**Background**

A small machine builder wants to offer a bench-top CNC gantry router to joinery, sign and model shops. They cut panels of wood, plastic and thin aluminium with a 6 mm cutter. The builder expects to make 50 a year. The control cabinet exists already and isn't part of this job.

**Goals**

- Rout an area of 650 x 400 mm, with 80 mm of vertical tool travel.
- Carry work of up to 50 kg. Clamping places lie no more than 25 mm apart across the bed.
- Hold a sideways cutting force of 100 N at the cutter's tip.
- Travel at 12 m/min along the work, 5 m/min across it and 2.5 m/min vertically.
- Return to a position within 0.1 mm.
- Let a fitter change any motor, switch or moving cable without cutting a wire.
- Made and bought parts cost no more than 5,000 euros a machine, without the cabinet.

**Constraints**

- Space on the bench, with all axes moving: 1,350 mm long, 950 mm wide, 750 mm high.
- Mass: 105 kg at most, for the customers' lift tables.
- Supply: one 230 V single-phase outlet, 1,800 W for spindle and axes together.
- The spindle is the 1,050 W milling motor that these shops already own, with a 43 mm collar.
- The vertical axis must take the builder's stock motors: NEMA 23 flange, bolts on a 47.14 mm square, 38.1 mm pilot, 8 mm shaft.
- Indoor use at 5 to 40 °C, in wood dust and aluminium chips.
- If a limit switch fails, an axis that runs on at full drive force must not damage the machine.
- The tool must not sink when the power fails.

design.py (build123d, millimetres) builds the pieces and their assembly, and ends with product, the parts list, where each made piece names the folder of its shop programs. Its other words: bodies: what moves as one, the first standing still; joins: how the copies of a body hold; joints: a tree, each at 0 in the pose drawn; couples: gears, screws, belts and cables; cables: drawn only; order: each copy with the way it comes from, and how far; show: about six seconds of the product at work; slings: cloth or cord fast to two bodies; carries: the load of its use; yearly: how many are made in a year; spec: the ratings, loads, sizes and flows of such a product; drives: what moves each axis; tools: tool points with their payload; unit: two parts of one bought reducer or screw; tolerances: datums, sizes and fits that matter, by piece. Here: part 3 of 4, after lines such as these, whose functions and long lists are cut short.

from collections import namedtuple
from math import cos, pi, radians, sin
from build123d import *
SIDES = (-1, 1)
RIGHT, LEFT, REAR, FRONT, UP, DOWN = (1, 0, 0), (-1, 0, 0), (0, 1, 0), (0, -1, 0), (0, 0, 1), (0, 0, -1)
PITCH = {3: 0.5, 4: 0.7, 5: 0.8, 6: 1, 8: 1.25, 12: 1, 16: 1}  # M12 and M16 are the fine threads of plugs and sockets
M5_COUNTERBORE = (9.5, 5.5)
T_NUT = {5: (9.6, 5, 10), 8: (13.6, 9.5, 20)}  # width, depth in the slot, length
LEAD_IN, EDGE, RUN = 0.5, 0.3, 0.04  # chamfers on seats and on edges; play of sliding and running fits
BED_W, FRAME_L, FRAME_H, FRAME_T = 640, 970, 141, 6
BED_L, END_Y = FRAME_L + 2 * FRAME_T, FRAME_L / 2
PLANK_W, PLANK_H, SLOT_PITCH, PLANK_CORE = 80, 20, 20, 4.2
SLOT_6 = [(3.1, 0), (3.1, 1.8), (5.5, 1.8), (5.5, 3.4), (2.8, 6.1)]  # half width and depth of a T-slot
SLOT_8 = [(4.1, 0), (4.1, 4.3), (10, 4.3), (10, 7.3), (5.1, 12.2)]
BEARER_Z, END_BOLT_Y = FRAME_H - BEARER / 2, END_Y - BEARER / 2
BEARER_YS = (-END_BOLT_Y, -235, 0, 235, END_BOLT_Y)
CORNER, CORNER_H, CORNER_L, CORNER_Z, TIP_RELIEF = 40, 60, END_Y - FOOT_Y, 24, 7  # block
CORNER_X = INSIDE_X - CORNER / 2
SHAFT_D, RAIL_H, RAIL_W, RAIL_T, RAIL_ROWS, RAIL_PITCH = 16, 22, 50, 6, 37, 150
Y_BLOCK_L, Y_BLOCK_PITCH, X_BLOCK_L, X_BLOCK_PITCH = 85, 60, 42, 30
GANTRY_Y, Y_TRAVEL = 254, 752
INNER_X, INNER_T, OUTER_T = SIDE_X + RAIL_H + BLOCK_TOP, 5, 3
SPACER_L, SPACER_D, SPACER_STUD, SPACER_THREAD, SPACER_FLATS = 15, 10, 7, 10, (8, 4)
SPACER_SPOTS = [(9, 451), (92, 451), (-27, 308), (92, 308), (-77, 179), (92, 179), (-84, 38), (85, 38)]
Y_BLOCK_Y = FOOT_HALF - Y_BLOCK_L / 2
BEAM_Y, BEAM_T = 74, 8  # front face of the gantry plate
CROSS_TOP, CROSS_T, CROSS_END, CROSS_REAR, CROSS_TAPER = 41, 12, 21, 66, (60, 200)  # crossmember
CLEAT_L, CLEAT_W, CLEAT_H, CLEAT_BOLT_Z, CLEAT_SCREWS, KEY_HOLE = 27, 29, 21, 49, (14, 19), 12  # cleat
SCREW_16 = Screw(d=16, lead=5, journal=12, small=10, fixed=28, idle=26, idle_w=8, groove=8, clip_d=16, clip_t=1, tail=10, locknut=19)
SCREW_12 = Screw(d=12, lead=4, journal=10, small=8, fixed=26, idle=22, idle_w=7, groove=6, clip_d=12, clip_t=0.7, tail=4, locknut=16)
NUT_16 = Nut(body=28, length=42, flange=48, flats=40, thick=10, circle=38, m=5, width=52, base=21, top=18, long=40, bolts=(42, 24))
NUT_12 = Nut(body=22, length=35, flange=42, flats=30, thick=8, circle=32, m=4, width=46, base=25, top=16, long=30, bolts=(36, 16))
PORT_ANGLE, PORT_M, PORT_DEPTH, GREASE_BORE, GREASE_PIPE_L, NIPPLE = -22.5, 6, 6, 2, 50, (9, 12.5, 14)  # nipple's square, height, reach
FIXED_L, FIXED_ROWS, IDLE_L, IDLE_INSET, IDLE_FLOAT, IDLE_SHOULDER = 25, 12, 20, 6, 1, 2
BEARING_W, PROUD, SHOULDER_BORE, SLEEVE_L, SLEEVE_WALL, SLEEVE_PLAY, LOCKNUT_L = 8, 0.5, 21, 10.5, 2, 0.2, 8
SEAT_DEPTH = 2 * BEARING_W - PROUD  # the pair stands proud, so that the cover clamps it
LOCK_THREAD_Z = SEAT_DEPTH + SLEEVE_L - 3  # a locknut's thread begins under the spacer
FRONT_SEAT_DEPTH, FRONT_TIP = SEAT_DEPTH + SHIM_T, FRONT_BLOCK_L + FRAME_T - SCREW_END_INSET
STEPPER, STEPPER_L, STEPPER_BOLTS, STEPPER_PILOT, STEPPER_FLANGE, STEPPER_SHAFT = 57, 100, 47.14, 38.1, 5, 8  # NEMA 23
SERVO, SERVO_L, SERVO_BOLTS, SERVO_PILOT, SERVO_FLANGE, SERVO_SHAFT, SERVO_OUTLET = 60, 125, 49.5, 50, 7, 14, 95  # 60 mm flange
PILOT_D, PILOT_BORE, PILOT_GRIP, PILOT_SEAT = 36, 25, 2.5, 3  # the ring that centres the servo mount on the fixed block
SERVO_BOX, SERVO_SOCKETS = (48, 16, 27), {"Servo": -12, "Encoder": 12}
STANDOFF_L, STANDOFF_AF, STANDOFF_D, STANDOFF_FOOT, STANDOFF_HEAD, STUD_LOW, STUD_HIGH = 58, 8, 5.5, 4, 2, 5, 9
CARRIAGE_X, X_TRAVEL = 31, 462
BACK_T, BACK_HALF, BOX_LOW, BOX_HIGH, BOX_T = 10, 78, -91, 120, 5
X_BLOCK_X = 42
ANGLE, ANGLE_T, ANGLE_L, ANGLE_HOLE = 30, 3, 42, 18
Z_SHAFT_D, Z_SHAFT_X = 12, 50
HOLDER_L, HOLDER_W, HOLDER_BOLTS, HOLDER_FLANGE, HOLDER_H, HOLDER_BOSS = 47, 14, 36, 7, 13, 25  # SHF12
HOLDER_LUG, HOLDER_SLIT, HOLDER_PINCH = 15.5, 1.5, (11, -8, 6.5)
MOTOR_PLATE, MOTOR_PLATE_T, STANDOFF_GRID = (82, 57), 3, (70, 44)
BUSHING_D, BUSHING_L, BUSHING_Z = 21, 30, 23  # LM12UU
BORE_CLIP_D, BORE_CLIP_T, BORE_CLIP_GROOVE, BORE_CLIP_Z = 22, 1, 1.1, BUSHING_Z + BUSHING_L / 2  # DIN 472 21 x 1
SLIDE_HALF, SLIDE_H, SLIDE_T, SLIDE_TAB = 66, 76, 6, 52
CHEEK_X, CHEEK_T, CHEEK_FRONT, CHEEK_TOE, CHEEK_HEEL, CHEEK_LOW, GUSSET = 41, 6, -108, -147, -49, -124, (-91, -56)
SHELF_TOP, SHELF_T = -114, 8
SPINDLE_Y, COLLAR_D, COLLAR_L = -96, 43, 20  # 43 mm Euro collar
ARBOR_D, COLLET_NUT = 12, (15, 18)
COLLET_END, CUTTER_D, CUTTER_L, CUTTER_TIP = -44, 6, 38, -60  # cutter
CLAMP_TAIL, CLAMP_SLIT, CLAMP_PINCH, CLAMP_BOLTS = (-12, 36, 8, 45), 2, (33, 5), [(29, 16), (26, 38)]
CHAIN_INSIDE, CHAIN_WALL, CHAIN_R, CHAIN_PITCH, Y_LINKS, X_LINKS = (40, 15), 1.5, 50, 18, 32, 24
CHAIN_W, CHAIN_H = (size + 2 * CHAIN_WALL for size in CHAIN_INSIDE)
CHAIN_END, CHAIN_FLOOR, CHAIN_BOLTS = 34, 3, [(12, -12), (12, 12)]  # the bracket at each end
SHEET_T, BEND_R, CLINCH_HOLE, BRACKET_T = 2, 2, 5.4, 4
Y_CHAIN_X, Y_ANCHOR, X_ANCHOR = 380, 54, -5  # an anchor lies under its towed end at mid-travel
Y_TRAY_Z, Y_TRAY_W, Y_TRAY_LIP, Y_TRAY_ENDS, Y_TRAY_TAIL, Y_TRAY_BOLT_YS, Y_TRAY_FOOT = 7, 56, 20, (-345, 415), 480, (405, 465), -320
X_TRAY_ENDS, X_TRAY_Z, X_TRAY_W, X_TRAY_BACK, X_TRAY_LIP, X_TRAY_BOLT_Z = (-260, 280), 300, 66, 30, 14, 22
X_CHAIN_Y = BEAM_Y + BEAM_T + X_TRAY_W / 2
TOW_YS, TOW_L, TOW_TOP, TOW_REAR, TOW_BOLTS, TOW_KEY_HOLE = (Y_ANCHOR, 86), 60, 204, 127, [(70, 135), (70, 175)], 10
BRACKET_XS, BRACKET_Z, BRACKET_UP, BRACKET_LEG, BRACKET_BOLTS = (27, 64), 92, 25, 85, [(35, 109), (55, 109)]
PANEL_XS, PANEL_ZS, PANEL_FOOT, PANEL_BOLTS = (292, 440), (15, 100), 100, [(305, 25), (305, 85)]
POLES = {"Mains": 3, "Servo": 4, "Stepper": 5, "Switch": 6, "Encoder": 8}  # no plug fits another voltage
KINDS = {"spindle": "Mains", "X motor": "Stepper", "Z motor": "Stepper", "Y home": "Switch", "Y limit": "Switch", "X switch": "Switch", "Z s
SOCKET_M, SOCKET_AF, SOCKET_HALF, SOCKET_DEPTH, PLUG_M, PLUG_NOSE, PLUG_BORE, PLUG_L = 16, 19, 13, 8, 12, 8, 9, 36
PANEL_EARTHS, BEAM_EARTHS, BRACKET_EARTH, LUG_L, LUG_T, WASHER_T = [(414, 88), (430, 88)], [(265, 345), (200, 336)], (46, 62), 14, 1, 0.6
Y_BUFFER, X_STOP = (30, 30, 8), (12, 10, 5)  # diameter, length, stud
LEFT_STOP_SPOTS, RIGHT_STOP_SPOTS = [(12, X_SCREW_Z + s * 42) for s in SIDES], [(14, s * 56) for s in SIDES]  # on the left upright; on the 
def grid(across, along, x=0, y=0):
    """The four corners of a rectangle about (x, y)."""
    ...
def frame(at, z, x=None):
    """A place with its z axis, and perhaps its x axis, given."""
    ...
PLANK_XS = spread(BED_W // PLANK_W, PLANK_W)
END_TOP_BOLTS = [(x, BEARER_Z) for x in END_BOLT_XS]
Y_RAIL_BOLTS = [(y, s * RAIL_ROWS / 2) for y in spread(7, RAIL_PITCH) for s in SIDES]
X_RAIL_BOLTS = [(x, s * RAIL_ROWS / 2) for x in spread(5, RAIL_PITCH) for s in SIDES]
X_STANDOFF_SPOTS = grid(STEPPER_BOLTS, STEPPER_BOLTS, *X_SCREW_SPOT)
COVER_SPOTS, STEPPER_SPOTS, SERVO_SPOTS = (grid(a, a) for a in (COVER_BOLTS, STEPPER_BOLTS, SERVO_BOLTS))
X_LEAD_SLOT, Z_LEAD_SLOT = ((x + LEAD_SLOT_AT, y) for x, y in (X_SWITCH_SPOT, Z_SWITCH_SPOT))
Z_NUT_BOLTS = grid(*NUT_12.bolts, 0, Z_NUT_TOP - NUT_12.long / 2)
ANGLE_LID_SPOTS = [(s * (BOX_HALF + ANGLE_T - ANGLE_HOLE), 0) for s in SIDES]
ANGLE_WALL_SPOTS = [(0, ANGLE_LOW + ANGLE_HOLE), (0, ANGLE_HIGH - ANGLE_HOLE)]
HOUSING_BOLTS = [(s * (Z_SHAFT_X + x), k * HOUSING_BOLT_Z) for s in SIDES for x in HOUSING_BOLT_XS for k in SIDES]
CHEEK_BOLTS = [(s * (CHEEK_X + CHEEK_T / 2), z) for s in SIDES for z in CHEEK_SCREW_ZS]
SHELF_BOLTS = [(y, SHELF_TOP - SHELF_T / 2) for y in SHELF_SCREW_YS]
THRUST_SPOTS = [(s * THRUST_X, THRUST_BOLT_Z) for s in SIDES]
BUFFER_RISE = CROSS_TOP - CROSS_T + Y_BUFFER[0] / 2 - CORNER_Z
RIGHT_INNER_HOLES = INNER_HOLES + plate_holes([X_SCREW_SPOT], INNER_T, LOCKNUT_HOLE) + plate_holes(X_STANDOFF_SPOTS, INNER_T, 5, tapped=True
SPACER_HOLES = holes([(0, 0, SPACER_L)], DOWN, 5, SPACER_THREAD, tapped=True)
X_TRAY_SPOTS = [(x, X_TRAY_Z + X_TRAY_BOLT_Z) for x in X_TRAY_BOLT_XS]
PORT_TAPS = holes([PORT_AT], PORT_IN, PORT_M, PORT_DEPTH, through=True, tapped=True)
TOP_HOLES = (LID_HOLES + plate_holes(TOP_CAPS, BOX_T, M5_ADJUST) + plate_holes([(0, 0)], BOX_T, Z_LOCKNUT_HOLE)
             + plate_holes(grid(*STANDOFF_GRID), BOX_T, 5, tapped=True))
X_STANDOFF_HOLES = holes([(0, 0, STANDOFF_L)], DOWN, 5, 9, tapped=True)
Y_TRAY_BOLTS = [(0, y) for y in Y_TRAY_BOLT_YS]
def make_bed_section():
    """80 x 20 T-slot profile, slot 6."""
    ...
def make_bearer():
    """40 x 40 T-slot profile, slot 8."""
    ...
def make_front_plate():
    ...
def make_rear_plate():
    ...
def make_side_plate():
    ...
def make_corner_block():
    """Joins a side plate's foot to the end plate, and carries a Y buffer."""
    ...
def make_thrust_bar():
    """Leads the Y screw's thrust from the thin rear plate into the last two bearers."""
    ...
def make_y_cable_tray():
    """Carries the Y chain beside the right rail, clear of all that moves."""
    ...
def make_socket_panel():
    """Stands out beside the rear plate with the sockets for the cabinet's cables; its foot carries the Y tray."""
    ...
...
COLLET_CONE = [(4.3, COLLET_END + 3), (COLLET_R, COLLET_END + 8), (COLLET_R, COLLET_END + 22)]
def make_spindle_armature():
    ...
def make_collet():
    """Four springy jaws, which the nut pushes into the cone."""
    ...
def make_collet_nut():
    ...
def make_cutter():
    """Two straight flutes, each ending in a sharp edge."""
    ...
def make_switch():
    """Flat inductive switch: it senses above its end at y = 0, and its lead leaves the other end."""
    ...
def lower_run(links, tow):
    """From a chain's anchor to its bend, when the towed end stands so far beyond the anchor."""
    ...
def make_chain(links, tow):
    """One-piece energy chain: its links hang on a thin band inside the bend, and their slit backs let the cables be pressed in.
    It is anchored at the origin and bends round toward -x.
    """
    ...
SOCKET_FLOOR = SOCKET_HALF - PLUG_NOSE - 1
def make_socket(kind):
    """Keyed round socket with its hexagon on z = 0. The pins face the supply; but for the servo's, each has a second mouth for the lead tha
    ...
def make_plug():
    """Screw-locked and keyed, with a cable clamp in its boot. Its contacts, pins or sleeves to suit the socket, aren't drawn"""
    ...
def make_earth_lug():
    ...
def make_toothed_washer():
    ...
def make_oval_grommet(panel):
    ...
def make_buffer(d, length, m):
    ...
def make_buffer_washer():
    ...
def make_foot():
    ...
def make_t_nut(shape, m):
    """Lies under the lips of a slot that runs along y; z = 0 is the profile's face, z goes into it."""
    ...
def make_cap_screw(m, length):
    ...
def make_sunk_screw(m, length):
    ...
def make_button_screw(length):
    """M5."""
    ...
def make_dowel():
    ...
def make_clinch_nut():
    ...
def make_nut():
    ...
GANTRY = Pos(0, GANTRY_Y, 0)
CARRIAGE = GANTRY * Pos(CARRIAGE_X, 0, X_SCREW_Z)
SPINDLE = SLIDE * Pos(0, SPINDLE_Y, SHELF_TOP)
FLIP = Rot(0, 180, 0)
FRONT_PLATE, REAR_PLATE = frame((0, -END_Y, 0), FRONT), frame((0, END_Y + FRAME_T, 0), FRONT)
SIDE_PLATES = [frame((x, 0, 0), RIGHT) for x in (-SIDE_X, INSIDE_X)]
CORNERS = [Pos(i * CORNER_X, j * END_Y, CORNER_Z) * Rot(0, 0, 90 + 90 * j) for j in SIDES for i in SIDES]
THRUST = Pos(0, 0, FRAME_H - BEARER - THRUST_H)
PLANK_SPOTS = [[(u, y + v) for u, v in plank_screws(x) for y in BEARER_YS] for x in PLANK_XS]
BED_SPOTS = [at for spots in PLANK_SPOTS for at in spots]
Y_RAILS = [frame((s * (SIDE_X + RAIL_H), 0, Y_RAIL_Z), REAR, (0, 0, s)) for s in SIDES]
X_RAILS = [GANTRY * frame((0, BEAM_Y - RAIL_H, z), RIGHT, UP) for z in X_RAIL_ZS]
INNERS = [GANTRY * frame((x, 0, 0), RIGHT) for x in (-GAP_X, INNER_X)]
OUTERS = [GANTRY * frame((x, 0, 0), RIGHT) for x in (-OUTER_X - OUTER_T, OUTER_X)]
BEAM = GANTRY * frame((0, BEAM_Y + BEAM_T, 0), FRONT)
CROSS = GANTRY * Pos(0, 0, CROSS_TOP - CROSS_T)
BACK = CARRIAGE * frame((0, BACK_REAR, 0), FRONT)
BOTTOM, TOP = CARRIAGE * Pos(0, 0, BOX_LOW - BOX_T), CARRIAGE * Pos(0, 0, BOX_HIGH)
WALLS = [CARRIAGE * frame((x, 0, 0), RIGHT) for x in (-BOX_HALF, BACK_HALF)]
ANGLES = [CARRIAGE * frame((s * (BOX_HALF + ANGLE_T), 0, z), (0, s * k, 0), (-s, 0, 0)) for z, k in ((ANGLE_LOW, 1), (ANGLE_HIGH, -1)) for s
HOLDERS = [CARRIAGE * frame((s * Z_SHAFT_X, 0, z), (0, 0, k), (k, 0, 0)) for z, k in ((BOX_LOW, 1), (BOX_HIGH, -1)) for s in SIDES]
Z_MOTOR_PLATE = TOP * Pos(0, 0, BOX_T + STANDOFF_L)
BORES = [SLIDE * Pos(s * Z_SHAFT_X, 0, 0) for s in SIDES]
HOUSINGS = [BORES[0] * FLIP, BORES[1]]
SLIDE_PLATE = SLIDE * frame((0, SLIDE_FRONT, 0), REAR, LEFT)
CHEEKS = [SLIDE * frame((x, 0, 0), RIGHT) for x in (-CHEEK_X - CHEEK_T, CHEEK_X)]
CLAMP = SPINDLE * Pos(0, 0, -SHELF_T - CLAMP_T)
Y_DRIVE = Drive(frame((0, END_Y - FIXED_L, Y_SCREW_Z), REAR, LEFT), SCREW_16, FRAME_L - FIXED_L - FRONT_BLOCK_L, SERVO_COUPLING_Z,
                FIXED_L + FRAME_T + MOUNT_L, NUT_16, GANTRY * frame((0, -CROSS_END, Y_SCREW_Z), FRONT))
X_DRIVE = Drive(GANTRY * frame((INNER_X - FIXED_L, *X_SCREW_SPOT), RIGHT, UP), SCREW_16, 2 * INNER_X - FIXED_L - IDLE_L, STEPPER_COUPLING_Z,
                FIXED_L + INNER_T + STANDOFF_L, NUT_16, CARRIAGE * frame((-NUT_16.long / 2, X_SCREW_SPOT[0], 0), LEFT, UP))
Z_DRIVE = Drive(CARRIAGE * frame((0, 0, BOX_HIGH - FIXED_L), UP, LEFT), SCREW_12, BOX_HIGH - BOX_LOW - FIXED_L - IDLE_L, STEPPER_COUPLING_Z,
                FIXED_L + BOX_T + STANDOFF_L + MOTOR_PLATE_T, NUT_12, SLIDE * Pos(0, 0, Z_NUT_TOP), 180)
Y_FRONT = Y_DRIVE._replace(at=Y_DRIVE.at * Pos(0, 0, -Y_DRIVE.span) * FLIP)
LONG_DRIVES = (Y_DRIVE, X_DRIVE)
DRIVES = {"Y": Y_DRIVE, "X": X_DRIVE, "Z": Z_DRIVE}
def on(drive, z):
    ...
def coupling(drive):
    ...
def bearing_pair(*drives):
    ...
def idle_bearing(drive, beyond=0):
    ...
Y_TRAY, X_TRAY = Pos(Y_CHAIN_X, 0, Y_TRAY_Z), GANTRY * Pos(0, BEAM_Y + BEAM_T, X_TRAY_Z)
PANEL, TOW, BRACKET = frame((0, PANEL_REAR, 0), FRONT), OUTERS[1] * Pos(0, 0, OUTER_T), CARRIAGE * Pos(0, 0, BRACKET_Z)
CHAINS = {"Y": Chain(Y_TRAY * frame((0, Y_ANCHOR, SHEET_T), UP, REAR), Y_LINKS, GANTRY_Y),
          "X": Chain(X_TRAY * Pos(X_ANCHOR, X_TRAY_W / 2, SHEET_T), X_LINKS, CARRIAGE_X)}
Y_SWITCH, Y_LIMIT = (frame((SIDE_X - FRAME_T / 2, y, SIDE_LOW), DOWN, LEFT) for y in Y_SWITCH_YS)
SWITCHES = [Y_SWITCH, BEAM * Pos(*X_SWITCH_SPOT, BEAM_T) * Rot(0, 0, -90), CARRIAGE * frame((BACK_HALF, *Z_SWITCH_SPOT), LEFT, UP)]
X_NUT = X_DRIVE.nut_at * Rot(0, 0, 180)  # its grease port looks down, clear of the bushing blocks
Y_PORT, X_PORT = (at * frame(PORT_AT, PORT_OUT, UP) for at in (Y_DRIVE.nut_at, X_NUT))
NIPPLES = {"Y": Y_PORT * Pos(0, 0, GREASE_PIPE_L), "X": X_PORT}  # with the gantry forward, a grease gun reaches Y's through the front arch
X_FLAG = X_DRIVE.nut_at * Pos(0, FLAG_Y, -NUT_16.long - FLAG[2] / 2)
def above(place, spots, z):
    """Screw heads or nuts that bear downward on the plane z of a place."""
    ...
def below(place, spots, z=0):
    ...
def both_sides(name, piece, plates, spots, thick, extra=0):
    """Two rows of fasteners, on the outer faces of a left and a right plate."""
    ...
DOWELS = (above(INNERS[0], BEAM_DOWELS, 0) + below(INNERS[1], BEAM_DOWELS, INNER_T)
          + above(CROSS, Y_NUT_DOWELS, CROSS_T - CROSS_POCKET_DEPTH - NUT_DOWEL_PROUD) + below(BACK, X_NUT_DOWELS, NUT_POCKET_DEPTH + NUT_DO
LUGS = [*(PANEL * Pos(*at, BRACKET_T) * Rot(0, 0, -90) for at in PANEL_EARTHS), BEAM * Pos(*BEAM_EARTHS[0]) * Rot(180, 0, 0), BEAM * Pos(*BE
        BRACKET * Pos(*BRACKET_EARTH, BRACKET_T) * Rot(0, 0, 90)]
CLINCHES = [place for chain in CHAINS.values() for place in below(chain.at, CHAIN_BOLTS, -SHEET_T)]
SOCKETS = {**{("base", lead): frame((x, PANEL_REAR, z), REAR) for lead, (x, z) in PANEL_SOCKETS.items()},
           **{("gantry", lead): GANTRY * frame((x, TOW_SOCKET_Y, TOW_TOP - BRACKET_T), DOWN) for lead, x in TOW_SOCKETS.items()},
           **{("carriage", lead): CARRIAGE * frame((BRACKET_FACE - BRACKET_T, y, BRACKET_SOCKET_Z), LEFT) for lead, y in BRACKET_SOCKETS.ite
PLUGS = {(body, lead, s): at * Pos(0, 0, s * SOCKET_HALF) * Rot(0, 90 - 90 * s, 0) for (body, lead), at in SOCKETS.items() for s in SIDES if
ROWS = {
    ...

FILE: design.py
    **{f"holder pinch {k}": ("Screw M4x16", [at * frame(HOLDER_PINCH, FRONT)]) for k, at in enumerate(HOLDERS, 1)},
    **both_sides("angles", "Thread lock button screw M5x8", WALLS, ANGLE_WALL_SPOTS, BOX_T, ANGLE_T),
    "low angles": ("Thread lock screw M5x8", below(BOTTOM, ANGLE_LID_SPOTS, -ANGLE_T)),
    "high angles": ("Thread lock screw M5x8", above(TOP, ANGLE_LID_SPOTS, BOX_T + ANGLE_T)),
    "standoff nuts": ("Nut M5", above(Z_MOTOR_PLATE, grid(*STANDOFF_GRID), MOTOR_PLATE_T)),
    "Z motor": ("Screw M5x16", above(Z_MOTOR_PLATE, STEPPER_SPOTS, MOTOR_PLATE_T + STEPPER_FLANGE)),
    "Z motor nuts": ("Nut M5", below(Z_MOTOR_PLATE, STEPPER_SPOTS)),
    "housings": ("Screw M5x16", below(SLIDE_PLATE, HOUSING_BOLTS)),
    "Z housing": ("Screw M5x16", below(SLIDE_PLATE, Z_NUT_BOLTS)),
    "cheeks": ("Countersunk screw M4x12", above(SLIDE_PLATE, CHEEK_BOLTS, SLIDE_T)),
    **both_sides("shelf", "Countersunk screw M4x12", CHEEKS, SHELF_BOLTS, CHEEK_T),
    "clamp": ("Thread lock screw M5x12", below(CLAMP, CLAMP_BOLTS, M5_COUNTERBORE[1])),
    "clamp pinch": ("Screw M5x25", [CLAMP * frame((CLAMP_TAIL[0], *CLAMP_PINCH), LEFT)]),
    "panel": ("Thread lock screw M5x8", below(PANEL, PANEL_BOLTS)),
    "Y tray": ("Thread lock screw M5x8", above(Y_TRAY, Y_TRAY_BOLTS, SHEET_T)),
    "tow bracket": ("Thread lock screw M5x8", above(TOW, TOW_BOLTS, BRACKET_T)),
    **{f"earth {n}": ("Thread lock screw M5x8", [at * Pos(0, 0, LUG_T + WASHER_T)]) for n, at in enumerate(LUGS, 1)},
    "X tray": ("Thread lock screw M5x8", below(BEAM, X_TRAY_SPOTS, -SHEET_T)),
    "bracket": ("Thread lock screw M5x12", below(BACK, BRACKET_BOLTS, -BRACKET_T)),
    **{f"{a} anchor": ("Countersunk screw M4x8", above(c.at, CHAIN_BOLTS, CHAIN_FLOOR)) for a, c in CHAINS.items()},
    **{f"{a} tow": ("Countersunk screw M4x8", above(c.at * Pos(c.tow, 0, 2 * CHAIN_R), CHAIN_BOLTS, CHAIN_FLOOR)) for a, c in CHAINS.items()},
}


def of_kind(table, kind):
    """The places of the sockets or plugs of one kind."""
    return [at for key, at in table.items() if KINDS[key[1]] == kind]


def servo_socket(kind):
    return on(Y_DRIVE, Y_DRIVE.motor_z) * frame(SERVO_SOCKET_SPOTS[kind], REAR)


def each(places, part):
    return [place * part for place in places]


def fitted(piece, part):
    """All copies of one size of fastener."""
    return [place * part for name, places in ROWS.values() if name == piece for place in places]


if __name__ == "__main__":
    y_rail_l, x_rail_l = FRAME_L - 1, 2 * INNER_X - 1
    size_7001, size_7000 = ((s.journal, s.fixed, BEARING_W) for s in (SCREW_16, SCREW_12))
    size_6000, size_608 = ((s.small, s.idle, s.idle_w) for s in (SCREW_16, SCREW_12))
    assembly = Compound(children=[
        *each(SIDE_PLATES, make_side_plate()),  # Side plate
        FRONT_PLATE * make_front_plate(),  # Front plate
        REAR_PLATE * make_rear_plate(),  # Rear plate
        *each([Pos(0, y, BEARER_Z) for y in BEARER_YS], make_bearer()),  # Bearer
        *each(CORNERS, make_corner_block()),  # Corner block
        *each(above(THRUST, [(x, 0) for x, _ in THRUST_SPOTS], 0), make_thrust_bar()),  # Thrust bar
        *each([frame((x, 0, FRAME_H + PLANK_H / 2), FRONT) for x in PLANK_XS], make_bed_section()),  # Bed section
        *each([Pos(x, y, FRAME_H) for x, y in BED_SPOTS], make_t_nut(SLOT_6, 5)),  # T-nut M5
        *each([frame((x, s * END_Y, z), (0, -s, 0), UP) for s in SIDES for x, z in END_TOP_BOLTS], make_t_nut(SLOT_8, 8)),  # T-nut M8
        *each(Y_RAILS, make_rail_support(y_rail_l, Y_RAIL_BOLTS)),  # Y rail support
        *each(Y_RAILS, make_shaft(SHAFT_D, y_rail_l)),  # Y shaft
        *each([at * frame((0, CORNER_L, BUFFER_RISE), REAR) for at in CORNERS], make_buffer(*Y_BUFFER)),  # Y buffer
        *each([at * Pos(0, 0, GANTRY_Y + s * Y_BLOCK_Y) for at in Y_RAILS for s in SIDES], make_guide_block(Y_BLOCK_L, Y_BLOCK_PITCH)),  # Y bushing block
        INNERS[0] * make_left_inner_upright(),  # Left inner upright
        INNERS[1] * make_right_inner_upright(),  # Right inner upright
        OUTERS[0] * make_left_outer_upright(),  # Left outer upright
        OUTERS[1] * make_right_outer_upright(),  # Right outer upright
        *each(below(INNERS[0], SPACER_SPOTS) + above(INNERS[1], SPACER_SPOTS, INNER_T), make_upright_spacer()),  # Upright spacer
        *each(above(INNERS[0], LEFT_STOP_SPOTS, INNER_T) + above(WALLS[1], RIGHT_STOP_SPOTS, BOX_T), make_buffer(*X_STOP)),  # X stop buffer
        CROSS * make_crossmember(),  # Crossmember
        *each(above(CROSS, [(s * CORNER_X, 0) for s in SIDES], CROSS_T), make_striker()),  # Striker
        *each([GANTRY * Rot(0, 0, a) * Pos(INNER_X - CLEAT_L / 2, 0, CROSS_TOP) for a in (180, 0)], make_cleat()),  # Cleat
        BEAM * make_gantry_plate(),  # Gantry plate
        *each(X_RAILS, make_rail_support(x_rail_l, X_RAIL_BOLTS)),  # X rail support
        *each(X_RAILS, make_shaft(SHAFT_D, x_rail_l)),  # X shaft
        *each([at * Pos(0, 0, CARRIAGE_X + s * X_BLOCK_X) for at in X_RAILS for s in SIDES], make_guide_block(X_BLOCK_L, X_BLOCK_PITCH)),  # X bushing block
        BACK * make_carriage_back(),  # Carriage back
        TOP * make_carriage_top(),  # Carriage top
        BOTTOM * Pos(0, 0, BOX_T) * FLIP * make_carriage_bottom(),  # Carriage bottom
        WALLS[0] * make_left_carriage_side(),  # Left carriage side
        WALLS[1] * make_right_carriage_side(),  # Right carriage side
        *each(ANGLES, make_carriage_angle()),  # Carriage angle
        *each(HOLDERS, make_shaft_holder()),  # Shaft holder
        *each([CARRIAGE * Pos(s * Z_SHAFT_X, 0, (BOX_LOW + BOX_HIGH - 1) / 2) for s in SIDES], make_shaft(Z_SHAFT_D, BOX_HIGH - BOX_LOW - 1)),  # Z shaft
        *each([at * Pos(0, 0, HOLDER_H) for at in HOLDERS], make_buffer_washer()),  # Z buffer
        *each(HOUSINGS, make_bushing_housing()),  # Bushing housing
        *each([at * Pos(0, 0, k * BUSHING_Z - BUSHING_L / 2) for at in BORES for k in SIDES], ring(BUSHING_D, Z_SHAFT_D + RUN, BUSHING_L)),  # Ball bushing
        *each([at * Pos(0, 0, BUSHING_L / 2 - BUSHING_Z) for at in BORES], make_bushing_spacer()),  # Bushing spacer
        *each([at * Pos(0, 0, z) for at in BORES for z in (-BORE_CLIP_Z - BORE_CLIP_T, BORE_CLIP_Z)], make_bore_clip()),  # Bushing circlip
        SLIDE_PLATE * make_slide_plate(),  # Slide plate
        CHEEKS[0] * make_left_cheek(),  # Left cheek
        CHEEKS[1] * make_right_cheek(),  # Right cheek
        SPINDLE * Pos(0, 0, -SHELF_T) * make_spindle_shelf(),  # Spindle shelf
        CLAMP * make_spindle_clamp(),  # Spindle clamp
        SPINDLE * make_spindle(),  # Spindle motor
        SPINDLE * make_spindle_armature(),  # Spindle armature
        SPINDLE * make_collet(),  # Collet
        SPINDLE * make_collet_nut(),  # Collet nut
        SPINDLE * make_cutter(),  # Cutter
        Y_DRIVE.at * make_ball_screw(SCREW_16, Y_DRIVE.span, Y_DRIVE.coupling_z, fixed_end),  # Y ball screw
        X_DRIVE.at * make_ball_screw(SCREW_16, X_DRIVE.span, X_DRIVE.coupling_z),  # X ball screw
        Z_DRIVE.at * make_ball_screw(SCREW_12, Z_DRIVE.span, Z_DRIVE.coupling_z),  # Z ball screw
        Y_DRIVE.nut_at * make_ball_nut(NUT_16, SCREW_16),  # Y ball nut
        X_NUT * make_ball_nut(NUT_16, SCREW_16),  # X ball nut
        Z_DRIVE.nut_at * make_ball_nut(NUT_12, SCREW_12),  # Z ball nut
        Y_PORT * make_grease_pipe(),  # Grease pipe
        *each(NIPPLES.values(), make_grease_nipple()),  # Grease nipple
        *each([d.nut_at for d in LONG_DRIVES], make_nut_housing(NUT_16)),  # Nut housing
        Z_DRIVE.nut_at * make_nut_housing(NUT_12),  # Z nut housing
        *each([d.at for d in LONG_DRIVES], make_fixed_block()),  # Fixed block
        Z_DRIVE.at * make_z_fixed_block(),  # Z fixed block
        Y_FRONT.at * make_front_block(),  # Front block
        on(Y_FRONT, SEAT_DEPTH) * make_bearing_shim(),  # Bearing shim
        on(X_DRIVE, -X_DRIVE.span - IDLE_L) * make_idle_block(),  # Idle block
        on(Z_DRIVE, -Z_DRIVE.span - IDLE_L) * make_z_idle_block(),  # Z idle block
        *each([on(d, -PROUD) * FLIP for d in (*DRIVES.values(), Y_FRONT)], make_bearing_cover()),  # Bearing cover
        *each(bearing_pair(*LONG_DRIVES, Y_FRONT), make_inner_ring(*size_7001)),  # Fixed bearing inner ring
        *each(bearing_pair(*LONG_DRIVES, Y_FRONT), make_outer_ring(*size_7001)),  # Fixed bearing outer ring
        *each(bearing_pair(Z_DRIVE), make_inner_ring(*size_7000)),  # Z fixed bearing inner ring
        *each(bearing_pair(Z_DRIVE), make_outer_ring(*size_7000)),  # Z fixed bearing outer ring
        idle_bearing(X_DRIVE) * make_inner_ring(*size_6000),  # Idle bearing inner ring
        idle_bearing(X_DRIVE) * make_outer_ring(*size_6000),  # Idle bearing outer ring
        idle_bearing(Z_DRIVE) * make_inner_ring(*size_608),  # Z idle bearing inner ring
        idle_bearing(Z_DRIVE) * make_outer_ring(*size_608),  # Z idle bearing outer ring
        idle_bearing(X_DRIVE, SCREW_16.clip_t) * make_clip(SCREW_16),  # Circlip
        idle_bearing(Z_DRIVE, SCREW_12.clip_t) * make_clip(SCREW_12),  # Z circlip
        *each([on(d, SEAT_DEPTH) for d in (*LONG_DRIVES, Y_FRONT)], make_bearing_spacer(SCREW_16)),  # Bearing spacer
        on(Z_DRIVE, SEAT_DEPTH) * make_bearing_spacer(SCREW_12),  # Z bearing spacer
        *each([on(d, SEAT_DEPTH + SLEEVE_L) for d in LONG_DRIVES], make_locknut(SCREW_16)),  # Locknut
        on(Z_DRIVE, SEAT_DEPTH + SLEEVE_L) * make_locknut(SCREW_12),  # Z locknut
        on(Y_FRONT, SEAT_DEPTH + SLEEVE_L) * make_front_locknut(),  # Front locknut
        coupling(Y_DRIVE) * make_slit_coupling(),  # Y coupling
        coupling(X_DRIVE) * make_oldham_coupling(SCREW_16),  # X coupling
        coupling(Z_DRIVE) * make_oldham_coupling(SCREW_12),  # Z coupling
        on(Y_DRIVE, FIXED_L - PILOT_GRIP) * make_centring_ring(),  # Centring ring
        on(Y_DRIVE, FIXED_L + FRAME_T) * make_servo_mount(),  # Servo mount
        on(Y_DRIVE, Y_DRIVE.motor_z) * make_servo(),  # Servo motor
        on(Y_DRIVE, Y_DRIVE.motor_z) * make_servo_rotor(),  # Servo rotor
        *each([on(d, d.motor_z) for d in (X_DRIVE, Z_DRIVE)], make_stepper()),  # Stepper motor
        *each([on(d, d.motor_z) for d in (X_DRIVE, Z_DRIVE)], make_stepper_rotor()),  # Stepper rotor
        *each(above(INNERS[1], X_STANDOFF_SPOTS, INNER_T), make_x_standoff()),  # X standoff
        *each(above(TOP, grid(*STANDOFF_GRID), BOX_T), make_z_standoff()),  # Z standoff
        Z_MOTOR_PLATE * make_motor_plate(),  # Motor plate
        PANEL * make_socket_panel(),  # Socket panel
        Y_TRAY * make_y_cable_tray(),  # Y cable tray
        Y_TRAY * Pos(0, Y_TRAY_FOOT, 0) * make_foot(),  # Tray foot
        X_TRAY * make_x_cable_tray(),  # X cable tray
        TOW * make_tow_bracket(),  # Tow bracket
        BRACKET * make_cable_bracket(),  # Cable bracket
        CHAINS["Y"].at * make_chain(Y_LINKS, GANTRY_Y),  # Y energy chain
        CHAINS["X"].at * make_chain(X_LINKS, CARRIAGE_X),  # X energy chain
        *each(SWITCHES, make_switch()),  # Home switch
        Y_LIMIT * make_switch(),  # Limit switch
        X_FLAG * make_x_flag(),  # X flag
        BEAM * Pos(*X_LEAD_SLOT) * make_oval_grommet(BEAM_T),  # X lead grommet
        WALLS[1] * Pos(*Z_LEAD_SLOT) * make_oval_grommet(BOX_T),  # Z lead grommet
        *each(of_kind(SOCKETS, "Mains"), make_socket("Mains")),  # Mains socket
        *each(of_kind(SOCKETS, "Stepper"), make_socket("Stepper")),  # Stepper socket
        *each(of_kind(SOCKETS, "Switch"), make_socket("Switch")),  # Switch socket
        servo_socket("Servo") * make_socket("Servo"),  # Servo socket
        servo_socket("Encoder") * make_socket("Encoder"),  # Encoder socket
        *each(of_kind(PLUGS, "Mains"), make_plug()),  # Mains plug
        *each(of_kind(PLUGS, "Stepper"), make_plug()),  # Stepper plug
        *each(of_kind(PLUGS, "Switch"), make_plug()),  # Switch plug
        *each(LUGS, make_earth_lug()),  # Earth lug
        *each([at * Pos(0, 0, LUG_T) for at in LUGS], make_toothed_washer()),  # Toothed washer
        *each(CLINCHES, make_clinch_nut()),  # Clinch nut
        *each(DOWELS, make_dowel()),  # Dowel
        *fitted("Screw M3x8", make_cap_screw(3, 8)),  # Screw M3x8
        *fitted("Screw M4x12", make_cap_screw(4, 12)),  # Screw M4x12
        *fitted("Screw M4x16", make_cap_screw(4, 16)),  # Screw M4x16
        *fitted("Thread lock screw M5x8", make_cap_screw(5, 8)),  # Thread lock screw M5x8
        *fitted("Thread lock button screw M5x8", make_button_screw(8)),  # Thread lock button screw M5x8
        *fitted("Thread lock screw M5x12", make_cap_screw(5, 12)),  # Thread lock screw M5x12
        *fitted("Screw M5x16", make_cap_screw(5, 16)),  # Screw M5x16
        *fitted("Screw M5x20", make_cap_screw(5, 20)),  # Screw M5x20
        *fitted("Screw M5x25", make_cap_screw(5, 25)),  # Screw M5x25
        *fitted("Screw M5x40", make_cap_screw(5, 40)),  # Screw M5x40
        *fitted("Screw M5x45", make_cap_screw(5, 45)),  # Screw M5x45
        *fitted("Screw M5x50", make_cap_screw(5, 50)),  # Screw M5x50
        *fitted("Thread lock screw M8x16", make_cap_screw(8, 16)),  # Thread lock screw M8x16
        *fitted("Thread lock screw M8x20", make_cap_screw(8, 20)),  # Thread lock screw M8x20

        *fitted("Screw M8x65", make_cap_screw(8, 65)),  # Screw M8x65
        *fitted("Countersunk screw M4x8", make_sunk_screw(4, 8)),  # Countersunk screw M4x8
        *fitted("Countersunk screw M4x12", make_sunk_screw(4, 12)),  # Countersunk screw M4x12
        *fitted("Countersunk screw M5x16", make_sunk_screw(5, 16)),  # Countersunk screw M5x16
        *fitted("Nut M5", make_nut()),  # Nut M5
    ])


# ---- Pieces

STEEL, SHEET, BAR, ALLOY, PROFILE = "mild steel S235", "steel DC01", "free-cutting steel 11SMnPb30", "aluminium 6061-T6", "aluminium 6063-T6"
GREY, ANODISED, ZINC, BLACK = "#8e8e96 paint", "aluminium", "zinc steel", "black plastic"
MADE = {
    (STEEL, GREY): ["Side plate", "Front plate", "Rear plate", "Left inner upright", "Right inner upright", "Left outer upright", "Right outer upright",
                    "Crossmember", "Gantry plate", "Carriage top", "Carriage bottom", "Left carriage side", "Right carriage side", "Motor plate",
                    "Slide plate", "Left cheek", "Right cheek", "Spindle shelf"],
    (STEEL, ZINC): ["Bearing cover", "X flag", "Cable bracket", "Tow bracket", "Socket panel"],
    (SHEET, ZINC): ["Y cable tray", "X cable tray"],
    (BAR, ZINC): ["X standoff", "Z standoff"],
    (BAR, "blackened steel"): ["Bearing spacer", "Z bearing spacer", "Centring ring"],
    (PROFILE, ANODISED): ["Bed section", "Bearer", "Carriage angle"],
    (ALLOY, ANODISED): ["Corner block", "Thrust bar", "Striker", "Cleat", "Carriage back", "Bushing housing", "Bushing spacer", "Spindle clamp", "Nut housing",
                        "Z nut housing", "Fixed block", "Z fixed block", "Idle block", "Z idle block", "Servo mount", "Front block"],
}


def bought(name, material, finish, grams=None, threads=None, **more):
    return {"bought": name, "material": material, "finish": finish, **({"grams": grams} if grams else {}), **({"threads": threads} if threads else {}), **more}


def thread(male, d, pitch, start, end):
    return [{"male": male, "d": d, "pitch": pitch, "from": [0, 0, start], "to": [0, 0, end]}]


def taps(pattern):
    return [{"male": False, "d": h.d, "pitch": PITCH[h.d], "from": h.at, "to": Vector(h.at) + Vector(h.along) * h.depth} for h in pattern if h.tapped]


STANDARDS = {"Screw": "ISO4762", "Thread lock screw": "ISO4762", "Thread lock button screw": "ISO7380", "Countersunk screw": "ISO10642", "Nut": "ISO4032"}
HARD, RACE, BRASS = "hardened shaft steel", "bearing steel 100Cr6", "brass C360"
SERVO_NAME = "AC servo motor 60 mm flange, 230 V 400 W, 1.27 Nm rated, 3.8 Nm peak, 3000 rpm, with encoder"
STEPPER_NAME = "NEMA 23 stepper motor 57 x 100, double shaft, 2.5 Nm, 48 V 4.2 A"
SPINDLE_NAME = "milling spindle motor 230 V 1050 W, 24000 rpm, 43 mm collar, double insulated, with suppressor and thermal overload protector"
PIECES = {name: {"folder": name.lower().replace(" ", "_"), "material": material, "finish": finish} for (material, finish), names in MADE.items() for name in names}
PIECES["Z standoff"]["threads"] = thread(True, 5, PITCH[5], -STUD_LOW, 0) + thread(True, 5, PITCH[5], STANDOFF_L, STANDOFF_L + STUD_HIGH)
PIECES["X standoff"]["threads"] = thread(True, 5, PITCH[5], -STUD_LOW, 0) + taps(X_STANDOFF_HOLES)
PIECES["Carriage top"]["threads"], PIECES["Right inner upright"]["threads"] = taps(TOP_HOLES), taps(RIGHT_INNER_HOLES)
for axis, length, block, pitch, grams in (("Y", FRAME_L - 1, "TBR16LUU", Y_BLOCK_PITCH, 340), ("X", 2 * INNER_X - 1, "TBR16UU", X_BLOCK_PITCH, 180)):
    PIECES[f"{axis} rail support"] = bought(f"supported round rail TBR16 x {length}", PROFILE, ANODISED)
    PIECES[f"{axis} shaft"] = bought(f"supported round rail TBR16 x {length}", HARD, "chrome")
    PIECES[f"{axis} bushing block"] = bought(f"open linear ball bearing block {block}, sealed", ALLOY, ANODISED, grams, taps(block_taps(pitch)))
for axis, drive in DRIVES.items():
    rolled = drive.span + (-2 * PROUD if axis == "Y" else IDLE_INSET)
    unit = f"ball screw SFU{drive.screw.d}0{drive.screw.lead} C7, lead {drive.screw.lead} mm, thread {rolled:g} long, with wiper nut and machined ends"
    PIECES[f"{axis} ball screw"] = bought(unit, HARD, "steel", threads=thread(True, drive.screw.journal, 1, LOCK_THREAD_Z, drive.coupling_z - 1))
    PIECES[f"{axis} ball nut"] = bought(unit, RACE, "steel", threads=taps(PORT_TAPS) if drive in LONG_DRIVES else None)
    kind, bore = ("slit", SERVO_SHAFT) if axis == "Y" else ("Oldham", STEPPER_SHAFT)
    PIECES[f"{axis} coupling"] = bought(f"{kind} clamp coupling 30 x 40, bores {drive.screw.small} and {bore}, 4 Nm", "aluminium 7075-T6", ANODISED, threads=taps(COUPLING_TAPS))
PIECES["Y ball screw"]["threads"] += thread(True, SCREW_16.journal, 1, -Y_DRIVE.span - LOCK_THREAD_Z, -Y_DRIVE.span - FRONT_TIP)
for axis, chain in CHAINS.items():
    PIECES[f"{axis} energy chain"] = bought(f"one-piece band energy chain 15 x 40, R{CHAIN_R}, {chain.links} links, with end brackets and tie combs", "PA6", BLACK, flexible=True)
for kind, poles in POLES.items():
    rating = f"{poles} poles, " + ("250 V 10 A" if poles < 6 else "shielded, 60 V 3 A")
    inlet, outlet = (thread(False, PLUG_M, PITCH[PLUG_M], s * SOCKET_HALF, s * SOCKET_FLOOR) for s in (1, -1))
    if kind in SERVO_SOCKETS:
        PIECES[f"{kind} socket"] = bought(f"keyed motor socket M16, {rating}", BRASS, "nickel", 16, thread(True, SOCKET_M, PITCH[SOCKET_M], 0, -SOCKET_DEPTH) + inlet)
    else:
        PIECES[f"{kind} socket"] = bought(f"keyed feed-through panel socket M16, {rating}", BRASS, "nickel", 20,
                                          thread(True, SOCKET_M, PITCH[SOCKET_M], 0, -SOCKET_HALF) + inlet + outlet)
        PIECES[f"{kind} plug"] = bought(f"keyed screw-lock plug M12 with cable clamp, {rating}", "PA6-GF30", BLACK, 15, thread(True, PLUG_M, PITCH[PLUG_M], 0, -PLUG_NOSE))
for name, (d, length, m), finish in (("Y buffer", Y_BUFFER, "black rubber"), ("X stop buffer", X_STOP, "black rubber")):
    PIECES[name] = bought(f"polyurethane buffer {d} x {length}, 90 Shore A, with M{m} stud", "TPU", finish, threads=thread(True, m, PITCH[m], 0, -1.5 * m))
for name, unit in (("Fixed", "angular contact ball bearing 7001 2RS 12x28x8"), ("Z fixed", "angular contact ball bearing 7000 2RS 10x26x8"),
                   ("Idle", "BEARING 6000"), ("Z idle", "BEARING 608")):
    PIECES |= {f"{name} bearing {which} ring": bought(unit, RACE, "steel") for which in ("inner", "outer")}
for name, _ in ROWS.values():
    kind, _, size = name.rpartition(" ")
    PIECES[name] = {"bought": f"{STANDARDS[kind]} {size}", "finish": ZINC}
PIECES |= {
    "T-nut M5": bought("T-slot nut M5 with spring ball, slot 6", STEEL, ZINC, threads=thread(False, 5, PITCH[5], 0.4, T_NUT[5][1])),
    "T-nut M8": bought("T-slot nut M8 with spring ball, slot 8", STEEL, ZINC, threads=thread(False, 8, PITCH[8], 0.4, T_NUT[8][1])),
    "Upright spacer": bought("round male-female standoff M5, 10 x 15, with flats", BAR, ZINC, threads=thread(True, 5, PITCH[5], 0, -SPACER_STUD) + taps(SPACER_HOLES)),
    "Z buffer": bought("polyurethane buffer washer 11.7 x 30 x 2, 90 Shore A", "TPU", "grey rubber"),
    "Bushing circlip": bought("internal circlip DIN 472 21 x 1", "spring steel", "blackened steel", flexible=True),
    "Grease nipple": bought("grease nipple DIN 71412 C M6, 90 degrees", BAR, ZINC, threads=thread(True, PORT_M, PITCH[PORT_M], 0, 0.5 - PORT_DEPTH)),
    "Grease pipe": bought(f"grease nipple extension M6 x {GREASE_PIPE_L}", BAR, ZINC, threads=thread(True, PORT_M, PITCH[PORT_M], 0, 0.5 - PORT_DEPTH)
                          + thread(False, PORT_M, PITCH[PORT_M], GREASE_PIPE_L, GREASE_PIPE_L - PORT_DEPTH)),
    "Tray foot": {"bought": f"FOOT 16x{Y_TRAY_Z}"},
    "Shaft holder": bought("flanged shaft clamp SHF12", ALLOY, ANODISED, threads=taps(HOLDER_TAPS)),
    "Z shaft": bought(f"hardened and ground linear shaft 12 h6 x {BOX_HIGH - BOX_LOW - 1}", HARD, "chrome"),
    "Ball bushing": bought("linear ball bearing LM12UU, sealed", RACE, "steel", 42),
    "Circlip": {"bought": "DIN6799 8"},
    "Z circlip": {"bought": "DIN6799 6"},
    "Locknut": bought("self-locking bearing locknut RN12, M12x1", "steel C45", "steel", threads=thread(False, 12, 1, 0, LOCKNUT_L)),
    "Z locknut": bought("self-locking bearing locknut RN10, M10x1", "steel C45", "steel", threads=thread(False, 10, 1, 0, LOCKNUT_L)),
    "Front locknut": {"bought": "ISO7040 M12x1", "finish": ZINC},
    "Bearing shim": bought("shim ring DIN 988 20 x 28 x 0.5, thickness picked at assembly", "spring steel", "steel"),
    "Servo motor": bought(SERVO_NAME, ALLOY, GREY, 1100, taps(SERVO_TAPS)),
    "Servo rotor": bought(SERVO_NAME, "steel C45", "steel", 450),
    "Stepper motor": bought(STEPPER_NAME, ALLOY, GREY, 950),
    "Stepper rotor": bought(STEPPER_NAME, "steel C45", "steel", 450),
    "Spindle motor": bought(SPINDLE_NAME, "PA6-GF30", "#8e8e96 plastic", 1150),
    "Spindle armature": bought(SPINDLE_NAME, "steel C45", "steel", 550, thread(True, ARBOR_D, 1, COLLET_CONE[0][1], -COLLAR_L - 3)),
    "Collet": bought("spring collet 6 mm", "spring steel", "steel", flexible=True),
    "Collet nut": bought("collet nut M12x1", "alloy steel 42CrMo4", "steel", threads=thread(False, ARBOR_D, 1, COLLET_END + 2, COLLET_END + COLLET_NUT[1])),
    "Cutter": bought("solid carbide two-flute router cutter 6 x 38", "tool steel O1", "steel"),
    **{f"{use} switch": bought("flat inductive switch 24 V, normally closed, 3 mm range", "PBT-GF30", "grey plastic", 6) for use in ("Home", "Limit")},
    **{f"{axis} lead grommet": bought(f"oval rubber grommet for a 20 x 9 slot, panel {panel} mm", "rubber EPDM", "black rubber") for axis, panel in (("X", BEAM_T), ("Z", BOX_T))},
    "Clinch nut": {"bought": "CLINCH M4", "finish": ZINC},
    "Dowel": {"bought": "ISO2338 4x12"},
    "Toothed washer": bought("toothed lock washer DIN 6797 A 5.3", "spring steel", ZINC),
    "Earth lug": bought("crimp ring terminal M5 for the earth wire", "copper", "tin"),
}


# ---- Bodies and order of assembly

def copies(piece, *numbers):
    return [f"{piece}-{n}" for n in numbers]


def first(*pieces):
    return [f"{piece}-1" for piece in pieces]


def row(*names):
    """The copies in these rows of fasteners."""
    found, count = [], {}
    for name, (piece, places) in ROWS.items():
        before = count.get(piece, 0)
        count[piece] = before + len(places)
        found += copies(piece, *range(before + 1, count[piece] + 1)) if name in names else []
    return found


def of(axis, piece, pair=None):
    """The copy of a drive piece on that axis: X and Y share pieces, but for those of X's idle end; Z has smaller ones."""
    if axis == "Z":
        return f"Z {piece.lower()}-{pair or 1}"
    n = 0 if piece.startswith(("Idle", "Circlip")) else ("Y", "X", "Y front").index(axis)
    return f"{piece}-{2 * n + pair if pair else n + 1}"


def rings(axis, which):
    near, front = ([of(end, f"Fixed bearing {which} ring", k) for k in (1, 2)] for end in (axis, "Y front"))
    return near + (front if axis == "Y" else [of(axis, f"Idle bearing {which} ring")])


def cover(axis):
    return f"Bearing cover-{[*DRIVES, 'Y front'].index(axis) + 1}"


MOTORS = {"Y": ["Servo motor-1", "Servo rotor-1"], "X": ["Stepper motor-1", "Stepper rotor-1"], "Z": ["Stepper motor-2", "Stepper rotor-2"]}


def turning(axis):
    far = [of("Y front", "Bearing spacer"), "Front locknut-1"] if axis == "Y" else [of(axis, "Circlip")]
    return [*first(f"{axis} ball screw", f"{axis} coupling"), MOTORS[axis][1], *rings(axis, "inner"), *row(f"{axis} screw hub", f"{axis} motor hub"),
            *(of(axis, piece) for piece in ("Bearing spacer", "Locknut")), *far]


def standing(axis):
    return [MOTORS[axis][0], cover(axis), of(axis, "Fixed block"), of(axis, "Idle block"), *rings(axis, "outer"),
            *row(f"{axis} cover", f"{axis} motor", f"{axis} switch")]


def driven(axis):
    return [f"{axis} ball nut-1", of(axis, "Nut housing"), *row(f"{axis} nut", f"{axis} housing")]


def earth_point(n):
    return [f"Earth lug-{n}", f"Toothed washer-{n}", *row(f"earth {n}")]


def wired(table, body, side=None):
    """The copies of the sockets or plugs on a body, or of those plugs that go in from one side."""
    found, count = [], {}
    for key in table:
        piece = f"{KINDS[key[1]]} {'plug' if table is PLUGS else 'socket'}"
        count[piece] = count.get(piece, 0) + 1
        found += copies(piece, count[piece]) if key[0] == body and side in (None, key[-1]) else []
    return found


def handed(*names):
    return [f"{side} {name}" for name in names for side in ("left", "right")]


FOUR = (1, 2, 3, 4)
BODIES = {
    "base": ["Side plate-1"],
    "gantry": [*first("Gantry plate", "Left inner upright", "Right inner upright", "Left outer upright", "Right outer upright", "Crossmember", "Tow bracket",
                      "X cable tray", "X energy chain", "X lead grommet", "Grease pipe", "Grease nipple"), "Home switch-2", *copies("Clinch nut", 3, 4),
               *earth_point(3), *earth_point(4), *wired(SOCKETS, "gantry"), *wired(PLUGS, "gantry"), *copies("Upright spacer", *range(1, 17)),
               *(c for piece in ("Y bushing block", "X standoff", "Dowel") for c in copies(piece, *FOUR)),
               *(c for piece in ("Cleat", "Striker", "X stop buffer", "X rail support", "X shaft") for c in copies(piece, 1, 2)), *driven("Y"), *standing("X"),
               *row(*handed("blocks", "beam", "cleat", "outer"), "cleats", "strikers", "X rails", "X supports", "X tray", "X anchor", "tow bracket", "Y tow")],
    "carriage": [*first("Carriage back", "Carriage top", "Carriage bottom", "Left carriage side", "Right carriage side", "Motor plate", "Cable bracket",
                        "X flag", "Z lead grommet"), "Home switch-3", "Grease nipple-2", *copies("Dowel", 5, 6), *earth_point(5),
                 *wired(SOCKETS, "carriage"), *wired(PLUGS, "carriage"), *copies("X stop buffer", 3, 4),
                 *copies("Z shaft", 1, 2), *driven("X"), *standing("Z"),
                 *(c for piece in ("X bushing block", "Carriage angle", "Z buffer", "Shaft holder", "Z standoff") for c in copies(piece, *FOUR)),
                 *row("X blocks", "flag", "Z fixed block", "Z idle block", "bottom", "bottom sunk", "top", "top sunk", "low holders", "low holder nuts",
                      "high holders", "high holder nuts", *(f"holder pinch {k}" for k in FOUR), *handed("angles"), "low angles", "high angles",
                      "standoff nuts", "Z motor nuts", "bracket", "X tow")],
    "slide": [*first("Slide plate", "Left cheek", "Right cheek", "Spindle shelf", "Spindle clamp", "Spindle motor"), *copies("Bushing housing", 1, 2),
              *copies("Ball bushing", *FOUR), *copies("Bushing spacer", 1, 2), *copies("Bushing circlip", *FOUR), *driven("Z"),
              *row("housings", "cheeks", *handed("shelf"), "clamp", "clamp pinch")],
    "spindle": first("Spindle armature", "Collet", "Collet nut", "Cutter"),
    **{f"{axis} screw": turning(axis) for axis in DRIVES},
}


def heading(place, way=UP):
    """Where a direction of that place points in the product."""
    return [round(v, 4) + 0 for v in (place * Pos(way)).position - place.position]


def put(what, way, travel=None):
    """One straight move; without a travel, the way is a path of several."""
    return {"put": [what] if isinstance(what, str) else what, **({"from": way, "travel": travel} if travel else {"path": way})}


def fasten(*names, travel=None):
    """Each row goes in along its own axis."""
    return [put(row(name), heading(ROWS[name][1][0]), travel or int(ROWS[name][0].partition("x")[2] or 9) + 2) for name in names]


def aside(name, steps, way, travel=None):
    return [{"group": name, "steps": steps}, put(f"@{name}", way, travel)]


def screw_unit(axis, way, travel=None):
    """A screw is built up on the bench with its nut housing, bearings and blocks."""
    d = DRIVES[axis]
    motor, idle, inner, outer = heading(d.at), heading(d.at, DOWN), rings(axis, "inner"), rings(axis, "outer")
    greased, housing = [], [put(of(axis, "Nut housing"), heading(d.nut_at, DOWN), d.span)]
    if d in LONG_DRIVES:
        greased = [put(copy, heading(NIPPLES[axis]), 20) for copy in ["Grease pipe-1"] * (axis == "Y") + [of(axis, "Grease nipple")]]
        dowels = put(copies("Dowel", 3, 4) if axis == "Y" else copies("Dowel", 5, 6), heading(d.nut_at, FRONT), 20)
        housing = aside(f"{axis} housing unit", [{"put": [of(axis, "Nut housing")]}, dowels], heading(d.nut_at, DOWN), d.span)
    if axis == "Y":
        far = [put(cover("Y front"), idle, 80), put([inner[2], outer[2]], idle, 80), put([inner[3], outer[3]], idle, 80),
               *aside("front block unit", [{"put": ["Front block-1"]}, put("Bearing shim-1", motor, 30)], idle, 80),
               *fasten("Y front cover"), put(of("Y front", "Bearing spacer"), idle, 60), put("Front locknut-1", idle, 60)]
    else:
        far = [put([inner[2], outer[2]], idle, 30), put(of(axis, "Circlip"), heading(d.at, LEFT), 30), put(of(axis, "Idle block"), idle, 40)]
    return aside(f"{axis} screw unit", [
        {"put": first(f"{axis} ball screw", f"{axis} ball nut")}, *greased, *housing, *fasten(f"{axis} nut"),
        *([put("X flag-1", RIGHT, 20), *fasten("flag")] if axis == "X" else []),
        put(cover(axis), motor, 80), put([inner[0], outer[0]], motor, 80), put([inner[1], outer[1]], motor, 80), put(of(axis, "Fixed block"), motor, 80),
        *fasten(f"{axis} cover"), put(of(axis, "Bearing spacer"), motor, 60), put(of(axis, "Locknut"), motor, 60), *far], way, travel)


def frame_side(n, side, way):
    return [put(copies("Y rail support", n) + copies("Y shaft", n), way, 50), *fasten(f"{side} rail"),
            put(copies("Y bushing block", 2 * n - 1, 2 * n), REAR, 350)]


def outer_upright(side, numbers, way):
    return [put(copies("Upright spacer", *numbers), way, 30), put(f"{side.title()} outer upright-1", way, 60), *fasten(f"{side} outer")]


def carriage_angles(n, side, way):
    return [put(copies("Carriage angle", n, n + 2), way, 50), *fasten(f"{side} angles")]


def bushing_unit(n):
    low, high = 2 * n - 1, 2 * n
    return aside(f"bushing unit {n}", [{"put": copies("Bushing housing", n)}, put(f"Bushing circlip-{low}", DOWN, 10), put(f"Ball bushing-{low}", UP, 90),
                                       put(f"Bushing spacer-{n}", UP, 60), put(f"Ball bushing-{high}", UP, 40), put(f"Bushing circlip-{high}", UP, 10)], REAR, 50)


def earthed(n):
    way = heading(LUGS[n - 1])
    return [put(f"Earth lug-{n}", way, 20), put(f"Toothed washer-{n}", way, 20), *fasten(f"earth {n}")]


def clinched(sheet, n):
    return [{"put": first(sheet)}, put(copies("Clinch nut", n, n + 1), DOWN, 10)]


def bed_unit(n):
    """The spring balls keep the T-nuts where they are set, to a gauge of the bearers' pitch."""
    before = sum(map(len, PLANK_SPOTS[:n - 1]))
    nuts = copies("T-nut M5", *range(before + 1, before + len(PLANK_SPOTS[n - 1]) + 1))
    return aside(f"bed unit {n}", [{"put": copies("Bed section", n)}, put(nuts, FRONT, BED_L)], UP, 40)


def plugged(body, inlet):
    return [put(wired(PLUGS, body, s), [s * v for v in inlet], 12) for s in SIDES if wired(PLUGS, body, s)]


# Dowels are pressed in on the bench. The leads come ready with their plugs, and are pressed into the chains and tied to the combs last of all.
ORDER = [
    # The base is built lying on its bed.
    {"put": ["Side plate-1"]}, put(copies("Bearer", 1, 2, 3, 4, 5), RIGHT, 50), *fasten("left bearers"), put(copies("T-nut M8", *range(1, 7)), RIGHT, 520),
    put("Side plate-2", RIGHT, 50), *fasten("right bearers"),
    *(step for n in range(1, len(PLANK_XS) + 1) for step in bed_unit(n)), *fasten("bed", travel=150),
    put(copies("Corner block", 1, 2), FRONT, 70), put(copies("Corner block", 3, 4), REAR, 70),
    *fasten(*handed("corners")), put(copies("Y buffer", 1, 2), REAR, 20), put(copies("Y buffer", 3, 4), FRONT, 20),
    *frame_side(1, "left", LEFT), *frame_side(2, "right", RIGHT), put(first("Home switch", "Limit switch"), DOWN, 20), *fasten("Y switch", "Y limit"),
    put("Rear plate-1", REAR, 50), *fasten("rear plate"), put(copies("Thrust bar", 1, 2), DOWN, 70), *fasten("thrust ends", "thrust bars"),
    *screw_unit("Y", FRONT, 1050), put("Front plate-1", FRONT, 50), *fasten("front plate", "Y front block"),
    put("Centring ring-1", REAR, 50), put("Y coupling-1", REAR, 50), put("Servo mount-1", REAR, 70), *fasten("Y fixed block"),
    put(MOTORS["Y"], REAR, 50), *fasten("Y motor", "Y screw hub", "Y motor hub"),

    # The base is turned over onto trestles, and the gantry goes up on it.
    put(first("Servo socket", "Encoder socket"), UP, 20), put("Left inner upright-1", LEFT, 50), *fasten("left blocks"), put(copies("X stop buffer", 1, 2), RIGHT, 20),
    *aside("beam", [{"put": ["Gantry plate-1"]}, put("Dowel-1", LEFT, 20), put("Dowel-2", RIGHT, 20),
                    put(first("X rail support", "X shaft"), FRONT, 50), put(["X rail support-2", "X shaft-2"], FRONT, 50),
                    *fasten("X rails"), put(copies("X bushing block", *FOUR), RIGHT, 400), put("X lead grommet-1", FRONT, 20),
                    put("Home switch-2", FRONT, 50), *fasten("X switch"), *screw_unit("X", [(25, 0, 0), (0, -70, 0)]), *fasten("X supports"),
                    *aside("X tray unit", clinched("X cable tray", 3), REAR, 50), *fasten("X tray"), *earthed(3), *earthed(4)], RIGHT, 50), *fasten("left beam"),
    put("Right inner upright-1", RIGHT, 60), *fasten("right blocks", "right beam"),
    # The crossmember is tied to both uprights before it is screwed to the Y nut; that is done at the rear end, where the fixed block centres the screw.
    put(copies("Cleat", 1, 2), DOWN, 50), *fasten(*handed("cleat")),
    *aside("crossmember unit", [{"put": ["Crossmember-1"]}, put(copies("Striker", 1, 2), UP, 30), *fasten("strikers")], DOWN, 70), *fasten("cleats", "Y housing"),
    put(copies("X standoff", *FOUR), RIGHT, 20), put("X coupling-1", RIGHT, 60), *fasten("X screw hub"),
    *outer_upright("left", range(1, 9), LEFT), *outer_upright("right", range(9, 17), RIGHT), put(MOTORS["X"], RIGHT, 40), *fasten("X motor", "X motor hub"),

    # Carriage, slide and spindle.
    put("Carriage back-1", FRONT, 60), *fasten("X blocks", "X housing"),
    *aside("bottom unit", [{"put": ["Carriage bottom-1"]}, put(copies("Shaft holder", 1, 2), UP, 20), *fasten("low holders", "low holder nuts")], DOWN, 40),
    *fasten("bottom sunk", "bottom"), *screw_unit("Z", FRONT, 80), *fasten("Z fixed block", "Z idle block"),
    *aside("slide unit", [{"put": ["Slide plate-1"]}, put(first("Left cheek", "Right cheek"), FRONT, 30), *fasten("cheeks"), put("Spindle shelf-1", DOWN, 30),
                          *fasten(*handed("shelf")), put("Spindle clamp-1", DOWN, 30), *fasten("clamp"), *bushing_unit(1), *bushing_unit(2),
                          *fasten("housings")], FRONT, 80),
    put(copies("Z buffer", *FOUR), FRONT, 60), put(copies("Z shaft", 1, 2), UP, 220), *fasten("Z housing"),
    *aside("top unit", [{"put": ["Carriage top-1"]}, put(copies("Shaft holder", 3, 4), DOWN, 20), *fasten("high holders", "high holder nuts")], UP, 60),
    *fasten("top sunk", "top", *(f"holder pinch {k}" for k in FOUR[1:]), travel=160),
    put(row("holder pinch 1"), [(0, -22, 0), (6, 0, 0), (0, -140, 0)]),  # with the slide run up, a straight driver passes under the left cheek
    put("Left carriage side-1", LEFT, 40), *carriage_angles(1, "left", LEFT),
    *aside("switch side", [{"put": ["Right carriage side-1"]}, put("Z lead grommet-1", LEFT, 20), put("Home switch-3", LEFT, 20), *fasten("Z switch")], RIGHT, 40),
    *carriage_angles(2, "right", RIGHT), put(copies("X stop buffer", 3, 4), RIGHT, 20),
    *fasten("low angles", "high angles"), put(copies("Z standoff", *FOUR), UP, 20), put("Z coupling-1", UP, 70),
    put("Motor plate-1", UP, 20), *fasten("standoff nuts"), put(MOTORS["Z"], UP, 40), *fasten("Z motor", "Z motor nuts", "Z screw hub", "Z motor hub"),
    *aside("spindle unit", [{"put": first("Spindle motor", "Spindle armature")}, put("Collet-1", DOWN, 30), put("Cutter-1", DOWN, 40),
                            put("Collet nut-1", DOWN, 40)], UP, 230), *fasten("clamp pinch", travel=80),

    # Sockets, chains and plugs.
    *aside("panel unit", [{"put": ["Socket panel-1"]}, put(wired(SOCKETS, "base"), REAR, 20), *earthed(1), *earthed(2)], REAR, 120), *fasten("panel"),
    *aside("Y tray unit", [*clinched("Y cable tray", 1), put("Tray foot-1", DOWN, 10)], RIGHT, 80), *fasten("Y tray"),
    *aside("tow unit", [{"put": ["Tow bracket-1"]}, put(wired(SOCKETS, "gantry"), DOWN, 20)], RIGHT, 40), *fasten("tow bracket"),
    *aside("bracket unit", [{"put": ["Cable bracket-1"]}, put(wired(SOCKETS, "carriage"), LEFT, 20), *earthed(5)], REAR, 80), *fasten("bracket"),
    put("Y energy chain-1", [(0, 0, 22), (80, 0, 0)]), put("X energy chain-1", [(0, 0, 22), (0, 100, 0)]),
    *fasten("Y anchor", "Y tow", "X anchor", "X tow"), *plugged("base", REAR), *plugged("gantry", DOWN), *plugged("carriage", LEFT),
]


# ---- Cables: shielded but for the earth wires; in the chains they are continuous-flex, on 7.5 diameters or more
# The ties and clips that hold the fixed runs to the side plate, the brackets and the Z standoffs aren't drawn

CABLE_D, LANE_GAP = {"earth": 3, "Y home": 3, "Y limit": 3, "X switch": 3, "Z switch": 3, "X motor": 6, "Z motor": 6, "spindle": 6.5}, 2


def lanes(middle, *leads):
    """The leads side by side in a chain."""
    found, edge = {}, middle - (sum(CABLE_D[lead] + LANE_GAP for lead in leads) - LANE_GAP) / 2
    for lead in leads:
        found[lead] = edge + CABLE_D[lead] / 2
        edge += CABLE_D[lead] + LANE_GAP
    return found


Y_LANES = lanes(Y_CHAIN_X, "Z switch", "X switch", "Z motor", "spindle", "X motor", "earth")
X_LANES = lanes(GANTRY_Y + X_CHAIN_Y, "earth", "Z switch", "Z motor", "spindle")
X_RUN_Z, RISER_Y, RISER_R = X_TRAY_Z + SHEET_T + CHAIN_H / 2, GANTRY_Y + TOW_REAR + 11, 45


def along(body, *points):
    return [[body, at, way] for at, way in points]


def barrel(n):
    """Where the wire enters an earth lug."""
    return (LUGS[n - 1] * Pos(LUG_L, 0, 2.5)).position


def boot(body, lead, side):
    """Where a lead leaves an outlet's plug, or enters an inlet's."""
    at = PLUGS[body, lead, side]
    return along(body, ((at * Pos(0, 0, PLUG_L)).position, heading(at, (0, 0, -side))))


def backward(points):
    return [[body, at, [-v for v in way]] for body, at, way in reversed(points)]


def through_chain(axis, fixed, moving, across):
    """On the chain's middle line, from one tie comb to the other."""
    at, links, tow = CHAINS[axis]
    bend = -lower_run(links, tow)
    return [[body, (at * Pos(x, across, CHAIN_H / 2 + z)).position, heading(at, way)] for body, x, z, way in (
        (fixed, CHAIN_END, 0, LEFT), (fixed, bend, 0, LEFT), (fixed, bend - CHAIN_R, CHAIN_R, UP), (fixed, bend, 2 * CHAIN_R, RIGHT),
        (moving, tow + CHAIN_END, 2 * CHAIN_R, RIGHT))]
